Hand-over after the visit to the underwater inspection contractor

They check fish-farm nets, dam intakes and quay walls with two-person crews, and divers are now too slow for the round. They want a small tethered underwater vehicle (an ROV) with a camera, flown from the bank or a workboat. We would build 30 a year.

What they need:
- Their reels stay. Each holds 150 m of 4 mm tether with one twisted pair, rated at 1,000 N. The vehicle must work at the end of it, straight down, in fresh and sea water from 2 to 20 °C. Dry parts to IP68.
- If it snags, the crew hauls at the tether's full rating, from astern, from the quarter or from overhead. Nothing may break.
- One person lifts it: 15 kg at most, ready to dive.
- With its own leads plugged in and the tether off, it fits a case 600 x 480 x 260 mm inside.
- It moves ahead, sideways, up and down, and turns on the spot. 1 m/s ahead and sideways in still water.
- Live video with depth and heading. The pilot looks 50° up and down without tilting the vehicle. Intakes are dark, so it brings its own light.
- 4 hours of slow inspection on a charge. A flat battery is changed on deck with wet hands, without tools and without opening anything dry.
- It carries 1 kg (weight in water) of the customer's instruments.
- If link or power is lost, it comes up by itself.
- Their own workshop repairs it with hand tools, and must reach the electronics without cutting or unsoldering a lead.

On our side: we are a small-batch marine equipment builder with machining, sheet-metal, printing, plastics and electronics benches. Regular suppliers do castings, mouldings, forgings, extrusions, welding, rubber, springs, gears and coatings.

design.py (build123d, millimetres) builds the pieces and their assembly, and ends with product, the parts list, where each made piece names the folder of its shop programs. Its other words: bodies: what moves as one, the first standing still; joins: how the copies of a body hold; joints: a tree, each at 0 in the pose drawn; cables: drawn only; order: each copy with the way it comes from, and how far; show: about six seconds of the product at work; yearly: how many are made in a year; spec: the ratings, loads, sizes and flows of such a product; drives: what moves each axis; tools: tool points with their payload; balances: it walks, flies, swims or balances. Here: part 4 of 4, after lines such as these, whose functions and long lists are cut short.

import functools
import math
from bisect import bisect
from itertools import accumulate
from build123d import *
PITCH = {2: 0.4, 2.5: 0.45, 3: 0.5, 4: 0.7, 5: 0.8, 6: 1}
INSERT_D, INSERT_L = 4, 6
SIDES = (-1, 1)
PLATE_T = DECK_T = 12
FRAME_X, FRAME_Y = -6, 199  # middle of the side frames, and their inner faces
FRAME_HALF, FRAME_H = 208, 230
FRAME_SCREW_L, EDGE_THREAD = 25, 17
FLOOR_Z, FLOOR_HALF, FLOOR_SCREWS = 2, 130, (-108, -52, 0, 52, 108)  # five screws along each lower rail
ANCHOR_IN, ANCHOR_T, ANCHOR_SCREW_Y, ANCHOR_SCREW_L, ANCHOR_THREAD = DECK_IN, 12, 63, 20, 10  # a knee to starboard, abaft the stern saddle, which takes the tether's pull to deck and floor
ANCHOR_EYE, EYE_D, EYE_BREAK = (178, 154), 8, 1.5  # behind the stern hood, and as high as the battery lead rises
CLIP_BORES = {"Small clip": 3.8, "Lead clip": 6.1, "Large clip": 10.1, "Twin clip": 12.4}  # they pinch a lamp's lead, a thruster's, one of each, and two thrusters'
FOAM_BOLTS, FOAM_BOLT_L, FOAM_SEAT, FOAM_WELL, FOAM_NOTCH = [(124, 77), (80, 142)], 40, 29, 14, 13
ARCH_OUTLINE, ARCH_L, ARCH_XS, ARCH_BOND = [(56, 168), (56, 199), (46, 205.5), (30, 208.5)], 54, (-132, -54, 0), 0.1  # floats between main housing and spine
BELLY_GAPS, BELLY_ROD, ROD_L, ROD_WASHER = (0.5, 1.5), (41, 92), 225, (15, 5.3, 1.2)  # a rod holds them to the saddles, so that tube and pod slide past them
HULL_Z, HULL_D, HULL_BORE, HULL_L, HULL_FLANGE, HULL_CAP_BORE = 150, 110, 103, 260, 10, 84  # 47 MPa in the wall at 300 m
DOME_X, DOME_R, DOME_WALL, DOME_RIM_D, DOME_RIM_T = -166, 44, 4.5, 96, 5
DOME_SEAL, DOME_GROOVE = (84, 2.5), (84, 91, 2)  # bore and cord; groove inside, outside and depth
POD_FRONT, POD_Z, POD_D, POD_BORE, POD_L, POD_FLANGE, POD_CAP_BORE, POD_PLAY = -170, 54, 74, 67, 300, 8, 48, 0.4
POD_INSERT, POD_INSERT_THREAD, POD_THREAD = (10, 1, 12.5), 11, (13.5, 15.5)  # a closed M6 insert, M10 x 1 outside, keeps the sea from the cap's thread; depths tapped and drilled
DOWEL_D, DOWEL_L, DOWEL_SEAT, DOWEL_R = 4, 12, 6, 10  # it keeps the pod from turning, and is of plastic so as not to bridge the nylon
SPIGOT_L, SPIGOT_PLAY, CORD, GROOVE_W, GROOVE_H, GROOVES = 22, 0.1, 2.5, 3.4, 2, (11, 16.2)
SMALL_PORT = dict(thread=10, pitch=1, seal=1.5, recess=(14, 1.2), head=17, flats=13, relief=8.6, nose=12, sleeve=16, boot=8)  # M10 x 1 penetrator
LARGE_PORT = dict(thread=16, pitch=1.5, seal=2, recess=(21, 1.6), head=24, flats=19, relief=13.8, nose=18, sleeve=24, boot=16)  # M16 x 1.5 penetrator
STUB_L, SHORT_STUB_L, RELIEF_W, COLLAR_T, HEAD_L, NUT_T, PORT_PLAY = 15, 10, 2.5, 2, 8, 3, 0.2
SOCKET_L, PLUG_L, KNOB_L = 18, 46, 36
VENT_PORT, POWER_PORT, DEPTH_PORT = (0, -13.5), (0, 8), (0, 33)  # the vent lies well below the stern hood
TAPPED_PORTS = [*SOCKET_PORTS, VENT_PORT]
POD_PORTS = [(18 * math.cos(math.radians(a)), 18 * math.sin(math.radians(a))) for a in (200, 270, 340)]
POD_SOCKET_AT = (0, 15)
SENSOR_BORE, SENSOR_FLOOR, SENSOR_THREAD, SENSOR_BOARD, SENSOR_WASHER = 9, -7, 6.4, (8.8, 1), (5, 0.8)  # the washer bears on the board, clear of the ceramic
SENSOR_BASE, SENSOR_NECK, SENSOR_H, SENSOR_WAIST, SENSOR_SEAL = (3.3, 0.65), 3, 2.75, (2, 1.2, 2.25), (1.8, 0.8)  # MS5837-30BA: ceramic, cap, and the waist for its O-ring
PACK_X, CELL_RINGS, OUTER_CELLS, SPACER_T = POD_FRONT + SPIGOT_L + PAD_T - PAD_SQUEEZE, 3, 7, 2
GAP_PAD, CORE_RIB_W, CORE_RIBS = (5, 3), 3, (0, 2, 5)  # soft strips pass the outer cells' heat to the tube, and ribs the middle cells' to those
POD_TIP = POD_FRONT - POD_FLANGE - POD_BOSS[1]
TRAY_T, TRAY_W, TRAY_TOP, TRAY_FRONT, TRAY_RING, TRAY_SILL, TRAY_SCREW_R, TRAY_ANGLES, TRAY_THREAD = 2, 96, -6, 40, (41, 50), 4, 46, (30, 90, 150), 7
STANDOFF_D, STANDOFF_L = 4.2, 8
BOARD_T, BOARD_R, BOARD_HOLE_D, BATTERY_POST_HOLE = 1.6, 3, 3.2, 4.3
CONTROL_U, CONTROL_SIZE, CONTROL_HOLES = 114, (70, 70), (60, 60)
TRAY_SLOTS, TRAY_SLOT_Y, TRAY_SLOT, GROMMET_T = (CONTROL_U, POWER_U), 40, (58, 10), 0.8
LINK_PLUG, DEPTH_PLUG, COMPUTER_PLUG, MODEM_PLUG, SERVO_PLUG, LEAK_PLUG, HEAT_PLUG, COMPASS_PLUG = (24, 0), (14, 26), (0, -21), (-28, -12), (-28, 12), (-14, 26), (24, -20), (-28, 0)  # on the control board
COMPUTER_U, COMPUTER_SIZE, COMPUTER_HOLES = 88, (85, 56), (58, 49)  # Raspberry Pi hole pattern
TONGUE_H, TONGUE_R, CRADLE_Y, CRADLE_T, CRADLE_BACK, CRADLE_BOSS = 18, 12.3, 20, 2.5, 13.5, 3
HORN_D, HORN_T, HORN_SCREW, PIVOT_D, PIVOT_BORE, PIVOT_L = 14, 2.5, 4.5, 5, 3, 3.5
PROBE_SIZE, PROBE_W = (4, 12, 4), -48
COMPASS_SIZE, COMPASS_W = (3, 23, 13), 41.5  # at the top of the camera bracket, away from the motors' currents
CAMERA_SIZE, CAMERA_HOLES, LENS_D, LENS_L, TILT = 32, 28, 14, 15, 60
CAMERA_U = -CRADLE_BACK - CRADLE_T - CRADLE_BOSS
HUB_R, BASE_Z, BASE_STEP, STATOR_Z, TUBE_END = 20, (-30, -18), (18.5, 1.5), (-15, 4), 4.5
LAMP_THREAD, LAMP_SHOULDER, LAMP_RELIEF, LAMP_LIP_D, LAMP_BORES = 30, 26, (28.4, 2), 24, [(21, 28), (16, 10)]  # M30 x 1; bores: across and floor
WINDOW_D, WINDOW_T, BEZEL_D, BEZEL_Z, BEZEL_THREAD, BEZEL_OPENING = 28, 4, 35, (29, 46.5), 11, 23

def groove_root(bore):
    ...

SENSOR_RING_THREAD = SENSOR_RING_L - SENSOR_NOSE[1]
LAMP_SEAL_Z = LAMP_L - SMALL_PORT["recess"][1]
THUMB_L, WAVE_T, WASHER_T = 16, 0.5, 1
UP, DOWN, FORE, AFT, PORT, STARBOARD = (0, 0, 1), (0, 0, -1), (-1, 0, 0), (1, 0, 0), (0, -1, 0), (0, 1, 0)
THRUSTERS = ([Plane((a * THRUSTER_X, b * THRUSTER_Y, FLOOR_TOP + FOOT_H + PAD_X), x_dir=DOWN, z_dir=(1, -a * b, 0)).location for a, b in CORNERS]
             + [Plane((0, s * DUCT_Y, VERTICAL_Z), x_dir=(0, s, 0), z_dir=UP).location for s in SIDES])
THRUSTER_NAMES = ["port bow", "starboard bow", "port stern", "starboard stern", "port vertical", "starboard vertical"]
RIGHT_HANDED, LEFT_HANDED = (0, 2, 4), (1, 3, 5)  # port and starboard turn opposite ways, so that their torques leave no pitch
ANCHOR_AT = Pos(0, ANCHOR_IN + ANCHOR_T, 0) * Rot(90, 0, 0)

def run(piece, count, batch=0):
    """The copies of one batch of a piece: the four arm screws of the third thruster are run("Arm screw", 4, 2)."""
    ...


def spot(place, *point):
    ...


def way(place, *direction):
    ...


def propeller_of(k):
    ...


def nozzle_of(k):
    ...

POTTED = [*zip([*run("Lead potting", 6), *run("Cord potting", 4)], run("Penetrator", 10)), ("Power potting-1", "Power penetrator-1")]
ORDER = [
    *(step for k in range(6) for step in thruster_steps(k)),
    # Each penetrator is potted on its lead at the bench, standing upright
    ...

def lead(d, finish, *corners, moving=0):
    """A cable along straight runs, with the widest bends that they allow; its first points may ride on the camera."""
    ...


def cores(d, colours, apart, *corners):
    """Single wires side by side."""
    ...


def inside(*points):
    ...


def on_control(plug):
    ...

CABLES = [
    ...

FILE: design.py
    *cores(0.8, ("red", "black"), (0.7, 0.7, 0), *inside((TRAY_FRONT + PROBE_SIZE[0], 0, PROBE_W), (54, 0, PROBE_W), (70, 24, -38), *((CONTROL_U + LEAK_PLUG[0], TRAY_SLOT_Y, w) for w in (-22, 20)),
                                                          *((*on_control(LEAK_PLUG), w) for w in (20, BOARD_T)))),  # leak probe
    *cores(0.8, ("red", "green", "white", "black"), (0, 0.9, 0), *inside((TRAY_FRONT + COMPASS_SIZE[0], 0, 38), *((*on_control(COMPASS_PLUG), w) for w in (38, BOARD_T)))),  # compass
    lead(2.5, "black rubber", *inside((CAMERA_U - 1, -CAMERA_SIZE / 2, 0), (CAMERA_U - 1, -29, 0), (0, -29, 0), (18, -29, -18), (50, -18, -32), (110, -6, -38),
                                      (COMPUTER_U + 70, 0, -40), (COMPUTER_U + 70, 1, -22), (COMPUTER_U + 52, 1, -22)), moving=4),  # camera
]


def made(material, finish, **more):
    return {"material": material, "finish": finish, **more}


def thread(male, d, pitch, z0, z1, at=(0, 0)):
    return {"male": male, "d": d, "pitch": pitch, "from": [*at, z0], "to": [*at, z1]}


def stub(size):
    return thread(True, size["thread"], size["pitch"], -STUB_L, -size["recess"][1] - RELIEF_W)


def short_stub(size):
    return thread(True, size["thread"], size["pitch"], -SHORT_STUB_L, 0)


def nose_thread(size, male):
    return thread(male, size["nose"], size["pitch"], HEAD_L + 1, SOCKET_L)


def port_threads(size, places, z0, z1):
    return [thread(False, size["thread"], size["pitch"], z0, z1, p) for p in places]


ALLOY, STAINLESS, BLACK, ANODISED = "aluminium 6061-T6", "stainless steel 316", "#1b1a1a plastic", "black anodised"
MADE = {
    **{name: made("PP", BLACK) for name in ("Side frame", "Floor plate", "Deck plate", "Saddle", "Hull clamp", "Lamp holder", "Thruster foot")},
    **{name: made("PA12", BLACK) for name in ("Duct liner", "Shell bracket A", "Shell bracket B", "Nozzle", "Stern nozzle", "Motor base", "Nose cone", "Camera bracket", "Camera cradle")},
    **{name: made("PA12", "#a06458 plastic") for name in ("Right propeller", "Left propeller")},
    **{name: made(STAINLESS, "stainless steel") for name in ("Pod stop", "Shaft", "Collar")},
    "Ballast": made(STAINLESS, "black paint"),
    **{name: made(ALLOY, ANODISED) for name in ("Hull tube", "Pod tube", "Front flange", "Dome ring", "Tether anchor", "Rotor base")},
    # Rigid closed-cell PVC foam of 250 kg/m3, which works at 300 m and crushes at 500
    **{name: made("foam", "#f3dcc4 plastic") for name in ("Float A", "Float B")},
    **{name: made("foam", "black paint") for name in ("Spine float", "Belly float")},
    **{name: made("FR4", "green plastic") for name in ("Power board", "Control board")},
    **{name: made("acetal (POM)", "white plastic") for name in ("Sleeve bearing", "Sensor washer")},
    "Shell": made("ABS", "#ee2b42 plastic"),
    "Tray": made("aluminium 5052-H32", "aluminium"),
    "Pack pad": made("foam", "black rubber"),
    "Pivot bush": made("brass C360", "brass"),
    "Rear cap": made(ALLOY, ANODISED, threads=port_threads(SMALL_PORT, TAPPED_PORTS, -HULL_FLANGE, 0) + port_threads(LARGE_PORT, [DEPTH_PORT], -HULL_FLANGE, 0)),
    "Pod front cap": made(ALLOY, ANODISED, threads=[thread(False, *POD_INSERT[:2], POD_TIP - POD_FRONT, POD_TIP - POD_FRONT + POD_THREAD[0])]),
    "Pod rear cap": made(ALLOY, ANODISED, threads=port_threads(SMALL_PORT, POD_PORTS, -POD_FLANGE, 0) + port_threads(LARGE_PORT, [POD_SOCKET_AT], -POD_FLANGE, 0)),
    "Penetrator": made(ALLOY, ANODISED, threads=[stub(SMALL_PORT)]),
    "Vent plug": made(ALLOY, ANODISED, threads=[stub(SMALL_PORT)]),
    "Power penetrator": made(ALLOY, ANODISED, threads=[stub(LARGE_PORT)]),
    "Sensor plug": made(ALLOY, ANODISED, threads=[stub(LARGE_PORT), *port_threads(SMALL_PORT, [(0, 0)], -STUB_L, SENSOR_THREAD - STUB_L)]),
    "Sensor ring": made("brass C360", "brass", threads=[thread(True, SMALL_PORT["thread"], SMALL_PORT["pitch"], 0, SENSOR_RING_THREAD)]),
    "Lamp body": made(ALLOY, ANODISED, threads=[thread(True, LAMP_THREAD, 1, LAMP_SHOULDER + LAMP_RELIEF[1], LAMP_SEAL_Z), *port_threads(SMALL_PORT, [(0, 0)], 0, LAMP_BORES[1][1])]),
    "Lamp bezel": made(ALLOY, ANODISED, threads=[thread(False, LAMP_THREAD, 1, BEZEL_Z[0], BEZEL_Z[0] + BEZEL_THREAD)]),
}
SCREWS = {  # all of A4 stainless steel; those in rotors, inserts, caps, the anchor and the servo horn go in with thread locker, which also keeps the water from the bare aluminium, and which the joins leave out
    "Frame screw": f"ISO7380 M5x{FRAME_SCREW_L}", "Saddle screw": f"ISO10642 M5x{FRAME_SCREW_L}", "Clamp screw": "ISO4762 M4x40", "Ballast screw": "ISO7380 M5x20", "Stop screw": "ISO7380 M5x16",
    "Anchor screw": f"ISO10642 M5x{ANCHOR_SCREW_L}", "Clip screw": "ISO7380 M4x12",
    "Float screw": f"ISO4762 M4x{FOAM_BOLT_L}", "Shell screw": "ISO4762 M3x10", "Liner screw": "ISO4762 M3x12", "Collar screw": "ISO4026 M3x4", "Propeller screw": "ISO4762 M3x8",
    "Nose screw": "TAPPING 2.9x13", "Arm screw": "TAPPING 2.9x9.5", "Thruster screw": "ISO4762 M3x50", "Duct screw": "ISO10642 M3x8", "Cap screw": "ISO10642 M3x8",
    "Dome screw": "ISO4762 M3x14", "Tray screw": "ISO7380 M3x8", "Board screw": "ISO7380 M3x6", "Computer screw": "ISO4762 M2.5x6", "Camera bracket screw": "TAPPING 2.9x9.5",
    "Servo screw": "TAPPING 2.2x9.5", "Pivot screw": "TAPPING 2.9x9.5", "Camera screw": "TAPPING 2.2x6.5", "Horn screw": "ISO4762 M2x5", "Holder screw": "ISO10642 M4x20", "Pinch screw": "ISO4762 M4x25",
}
SEALS = {
    "Hull seal": (groove_root(HULL_BORE), CORD), "Pod seal": (groove_root(POD_BORE), CORD), "Dome seal": DOME_SEAL, "Lamp seal": (LAMP_LIP_D, SMALL_PORT["seal"]), "Sensor seal": SENSOR_SEAL,
    "Port seal": (SMALL_PORT["thread"], SMALL_PORT["seal"]), "Large port seal": (LARGE_PORT["thread"], LARGE_PORT["seal"]),
}
MOTOR = "frameless brushless outrunner motor 2814, 9 potted teeth, 12 magnets, 16 V 390 W"
SERVO = "metal-geared micro servo 5 V 2 W, 0.2 N m"
CONNECTOR = "underwater connector, 2 x 70 A and 2 signal pins, 300 m"
TETHER_CONNECTOR = "underwater connector, 2 x 5 A, 300 m"
SWITCH = "subsea screw-down switch M10 x 1, dry contact 30 V 1 A, 300 m"
BOUGHT = {
    **{name: {"bought": size, "material": STAINLESS, "finish": "stainless steel"} for name, size in SCREWS.items()},
    **{name: {"bought": f"ORING {bore:g}x{cord:g}", "material": "rubber NBR"} for name, (bore, cord) in SEALS.items()},
    **dict.fromkeys(("Lead potting", "Cord potting", "Power potting", "Motor potting"), {"bought": "polyurethane potting compound", "material": "TPU", "finish": "black rubber"}),  # a two-part resin
    "Deck insert": {"bought": f"INSERT M3x{INSERT_L}"},
    "Pad insert": {"bought": f"INSERT M3x{INSERT_L}"},
    "Board standoff": {"bought": f"STANDOFF M3x{STANDOFF_L}"},
    "Computer standoff": {"bought": f"STANDOFF M2.5x{STANDOFF_L}"},
    **{name: {"bought": size, "material": "PA6", "finish": "black plastic"} for name, size in (("Float rod", f"ROD M5x{ROD_L}"), ("Rod nut", "ISO4032 M5"), ("Insulating washer", "NYLON M6"))},
    "Rod washer": {"bought": "large nylon washer ISO 7093 M5", "material": "PA6", "finish": "black plastic", "grams": 0.2},
    "Stop bush": {"bought": "flanged nylon insulating bush for M6", "material": "PA6", "finish": "black plastic", "grams": 0.2},
    "Pod insert": {"bought": "closed-end threaded insert M6, M10 x 1 outside, with sealing thread locker", "material": STAINLESS, "finish": "stainless steel", "grams": 5,
                   "threads": [thread(True, *POD_INSERT[:2], 0, POD_INSERT[2]), thread(False, 6, PITCH[6], 0, POD_INSERT_THREAD)]},
    "Gap pad": {"bought": f"self-adhesive heat-conducting strip {GAP_PAD[0]} x {GAP_PAD[1]}, silicone-free, 3 W/m K, with a slick back", "material": "TPE", "finish": "grey rubber", "grams": 6.3},  # a filled acrylic elastomer
    "Tether link": {"bought": "quick link 4 mm, working load 280 kg", "material": STAINLESS, "finish": "stainless steel", "grams": 12},  # it hangs in strop and grip, which the joins leave out
    "Stop washer": {"bought": "ISO7089 M5", "material": STAINLESS, "finish": "stainless steel"},
    "Thumb washer": {"bought": "DIN137 M6", "material": STAINLESS, "finish": "stainless steel"},
    **{name: {"bought": f"nylon P-clip {bore:g} mm for M4", "material": "PA6", "finish": "black plastic"} for name, bore in CLIP_BORES.items()},
    **{name: {"bought": f"lock nut for cable glands M{size['thread']} x {size['pitch']:g}", "material": "brass C360", "finish": "nickel", "threads": port_threads(size, [(0, 0)], 0, NUT_T)}
       for name, size in (("Port nut", SMALL_PORT), ("Large port nut", LARGE_PORT))},
    "Pod dowel": {"bought": f"ISO2338 {DOWEL_D}x{DOWEL_L}", "material": "acetal (POM)", "finish": "black plastic"},
    "Tray grommet": {"bought": f"oblong rubber grommet for a {TRAY_SLOT[0]} x {TRAY_SLOT[1]} slot in {TRAY_T} mm sheet", "material": "rubber EPDM", "finish": "black rubber"},
    "Motor plug": {"bought": "keyed three-pole plug 30 A, with crimp contacts that unlatch to pass a penetrator's port", "finish": "black plastic", "grams": 3},
    "Pack plug": {"bought": "keyed right-angle battery plug, 2 x 90 A and 2 signal pins", "finish": "yellow plastic", "grams": 8},
    "Leak probe": {"bought": "self-adhesive leak probe with sponge tip, 3.3 V", "finish": "white plastic", "grams": 0.5},
    "Compass": {"bought": "tilt-compensated compass module 3.3 V", "finish": "green plastic", "grams": 1},
    "Relief valve": {"bought": "pressure relief valve M10 x 1, opens outward at 0.7 bar, 300 m", "material": ALLOY, "finish": ANODISED, "grams": 10, "threads": [short_stub(SMALL_PORT)]},
    "Float washer": {"bought": "large washer ISO 7093 M4", "material": STAINLESS, "finish": "stainless steel", "grams": 0.8},
    "Thumb screw": {"bought": f"knurled thumb screw DIN 464 M6x{THUMB_L}", "material": STAINLESS, "finish": "stainless steel", "grams": 28, "threads": [thread(True, 6, 1, 0, -THUMB_L)]},
    "Tether thimble": {"bought": "nylon rope thimble for 4 mm line", "material": "PA6", "finish": "#d98a3c plastic", "grams": 5},  # it hangs in the tether, which the joins leave out
    "Stator": {"bought": MOTOR, "finish": "copper", "grams": 62},
    "Magnet ring": {"bought": MOTOR, "finish": "stainless steel", "grams": 44},
    "Dome": {"bought": "acrylic dome port 88 x 4.5 with rim, 300 m", "material": "acrylic", "finish": "clear", "grams": 66},
    "Lamp window": {"bought": "toughened glass dome 22 x 2.5 with rim 28 x 4, 300 m", "material": "glass", "finish": "clear", "grams": 8},
    "LED module": {"bought": "LED module 10-20 V 15 W 1500 lm, wide beam, on a heat post with dimming driver", "finish": "aluminium", "grams": 12},
    "Main switch": {"bought": SWITCH, "material": ALLOY, "finish": ANODISED, "grams": 9, "threads": [short_stub(SMALL_PORT), nose_thread(SMALL_PORT, True)]},
    "Switch knob": {"bought": SWITCH, "material": ALLOY, "finish": ANODISED, "grams": 11, "threads": [nose_thread(SMALL_PORT, False)]},  # only turning it works the contact; the sea's pressure doesn't
    "Tether socket": {"bought": TETHER_CONNECTOR + ", bulkhead socket M10 x 1", "material": STAINLESS, "finish": "stainless steel", "grams": 18, "threads": [short_stub(SMALL_PORT), nose_thread(SMALL_PORT, True)]},
    "Tether plug": {"bought": TETHER_CONNECTOR + ", keyed plug with locking sleeve", "finish": "black plastic", "grams": 9, "threads": [nose_thread(SMALL_PORT, False)]},
    "Depth sensor": {"bought": "pressure and temperature sensor module MS5837-30BA 3.3 V", "finish": "green plastic", "grams": 0.2},
    "Tether modem": {"bought": "power-line Ethernet modem module 5 V 2 W", "finish": "blue plastic", "grams": 18},
    "Computer": {"bought": "single-board computer Raspberry Pi 3B 5 V 4 W with heat sink", "finish": "green plastic", "grams": 48},
    "Speed controller": {"bought": "reversing sensorless speed controller 7-26 V 30 A with motor socket", "finish": "blue plastic", "grams": 16},
    "Tilt servo": {"bought": SERVO, "finish": "black plastic", "grams": 13},
    "Servo horn": {"bought": SERVO, "finish": "aluminium", "grams": 1.5,
                   "threads": [{"male": False, "d": 2, "pitch": PITCH[2], "from": [s * HORN_SCREW, CRADLE_Y, 0], "to": [s * HORN_SCREW, CRADLE_Y - HORN_T, 0]} for s in SIDES]},
    "Camera": {"bought": "low-light USB camera module 1080p 110 deg, 5 V 1 W", "finish": "black plastic", "grams": 14},
    "Battery pack": {"bought": "lithium-ion battery pack 4S6P 18650, 14.4 V 21 Ah, with protection board, thermistor, heat-conducting ribs, 70 A fuse and socket", "finish": "blue plastic", "grams": 1330},
    "Pod socket": {"bought": CONNECTOR + ", bulkhead socket M16 x 1.5", "material": STAINLESS, "finish": "stainless steel", "grams": 45, "threads": [short_stub(LARGE_PORT), nose_thread(LARGE_PORT, True)]},
    "Pod plug": {"bought": CONNECTOR + ", keyed plug with locking sleeve", "finish": "black plastic", "grams": 25, "threads": [nose_thread(LARGE_PORT, False)]},
}
SPINS = [f"{name} propeller" for name in THRUSTER_NAMES]


def thrust(*turns):
    """Turns of each propeller that drive the water along its thruster's z: ahead, or down."""
    return {spin: 360 * n * (1 if k in LEFT_HANDED else -1) for k, (spin, n) in enumerate(zip(SPINS, turns))}


product = {
    "name": "Six-thruster observation ROV",
    "yearly": 30,
    "pieces": {**{name: {"folder": name.lower().replace(" ", "_"), **piece} for name, piece in MADE.items()}, **BOUGHT},
    "bodies": {
        "hull": ["Floor plate-1"],
        **{f"{name} rotor": [*(f"{piece}-{k + 1}" for piece in ("Shaft", "Rotor base", "Magnet ring", "Collar", "Collar screw")), propeller_of(k), *run("Propeller screw", 2, k)]
           for k, name in enumerate(THRUSTER_NAMES)},
        "camera": ["Camera cradle-1", "Camera-1", "Servo horn-1", *run("Horn screw", 2), *run("Camera screw", 4)],
    },

    "joins": [
        *(join for k in range(6) for join in (
            [f"Shaft-{k + 1}", f"Rotor base-{k + 1}", "press"], [f"Magnet ring-{k + 1}", f"Rotor base-{k + 1}", "glue"], [f"Stator-{k + 1}", f"Motor base-{k + 1}", "glue"],
            [f"Motor potting-{k + 1}", f"Motor base-{k + 1}", "glue"], [f"Motor plug-{k + 1}", f"Speed controller-{k + 1}", "press"],
            *([sleeve, f"Motor base-{k + 1}", "press"] for sleeve in run("Sleeve bearing", 2, k)), *([insert, nozzle_of(k), "press"] for insert in run("Pad insert", 4, k)))),
        *([insert, f"Deck plate-{k % 2 + 1}", "press"] for k, insert in enumerate(run("Deck insert", 8))),  # these and the pads' inserts are knurled and melted in
        *([post, "Tray-1", "press"] for post in run("Board standoff", 12) + run("Computer standoff", 4)),
        *([esc, "Tray-1", "glue"] for esc in run("Speed controller", 6)),  # heat-conducting adhesive
        *(join for n in (1, 2) for join in ([f"LED module-{n}", f"Lamp body-{n}", "glue"], [f"Lamp body-{n}", f"Lamp holder-{n}", "clamp"], ["Hull tube-1", f"Hull clamp-{n}", "clamp"])),
        ["Pack pad-1", "Pod front cap-1", "glue"], ["Pack pad-1", "Battery pack-1", "glue"], ["Pack pad-2", "Pod rear cap-1", "glue"],  # self-adhesive foam
        *([bracket, "Shell-1", "glue"] for bracket in run("Shell bracket A", 2) + run("Shell bracket B", 2)),
        *([resin, penetrator, "glue"] for resin, penetrator in POTTED), ["Pod dowel-1", "Pod front cap-1", "press"], ["Pack plug-1", "Battery pack-1", "press"],
        *([foam, "Hull tube-1", "glue"] for foam in run("Spine float", len(ARCH_XS))), ["Leak probe-1", "Camera bracket-1", "glue"], ["Compass-1", "Camera bracket-1", "glue"],
        *([pad, "Battery pack-1", "glue"] for pad in run("Gap pad", OUTER_CELLS)), ["Stop bush-1", "Pod stop-1", "glue"],
    ],
    "joints": [
        *({"name": spin, "type": "hinge", "on": "hull", "moves": f"{name} rotor", "at": spot(t, 0, 0, 0), "axis": way(t, *UP)} for spin, name, t in zip(SPINS, THRUSTER_NAMES, THRUSTERS)),
        {"name": "camera tilt", "type": "hinge", "on": "hull", "moves": "camera", "at": [DOME_X, 0, HULL_Z], "axis": [0, 1, 0], "range": [-TILT, TILT]},
    ],
    "drives": [
        *({"joint": spin, "by": [f"Stator-{k + 1}", f"Magnet ring-{k + 1}"], "rated": 0.5, "peak": 0.6, "speed": 21000, "brake": False} for k, spin in enumerate(SPINS)),
        {"joint": "camera tilt", "by": ["Tilt servo-1", "Servo horn-1"], "rated": 0.1, "peak": 0.2, "speed": 300, "brake": False},
    ],
    "tools": [{"on": "Floor plate-1", "at": [0, 0, FLOOR_Z], "payload_kg": 1}],  # in water: 0.3 kg by taking off ballast, the rest on the vertical thrusters
    "balances": True,  # it swims
    "cables": CABLES,
    "order": ORDER,
    "show": [
        {"light": True, "seconds": 0.5},
        {"move": {**thrust(0, 0, 0, 0, 3, 3), "camera tilt": -TILT}, "seconds": 1.5},  # dive, looking down
        {"move": {**thrust(4, 4, 4, 4, 4, 4), "camera tilt": 0}, "seconds": 1.5},  # ahead
        {"move": {**thrust(7, 1, 7, 1, 5, 5), "camera tilt": TILT}, "seconds": 1.5},  # turn on the spot, looking up
        {"move": {**thrust(7, 1, 7, 1, 1, 1), "camera tilt": 0}, "seconds": 1.5},  # rise
    ],
    "spec": {
        "size": [None, 2 * (FRAME_Y + PLATE_T) + 5, FRAME_H],
        "grams": 13000,
        "volts": 14.4, "ip": 68, "run_hours": 4, "watts": 75,  # mean draw at light load
        "loads": [*({"on": "Tether anchor-1", "newtons": 1000, "way": way(Rot(0, -rise, turn), *AFT), "at": spot(ANCHOR_AT, *ANCHOR_EYE, ANCHOR_T / 2)}
                    for rise, turn in ((0, 0), (45, 0), (90, 0), (0, 45))),  # the tether's rating on a snagged vehicle: astern, from the surface, from overhead and from the quarter
                  *({"on": f"Motor base-{k + 1}", "newtons": 52, "way": way(THRUSTERS[k], *DOWN), "at": spot(THRUSTERS[k], 0, 0, TUBE_END)} for k in (0, 4))],  # full thrust
    },
}
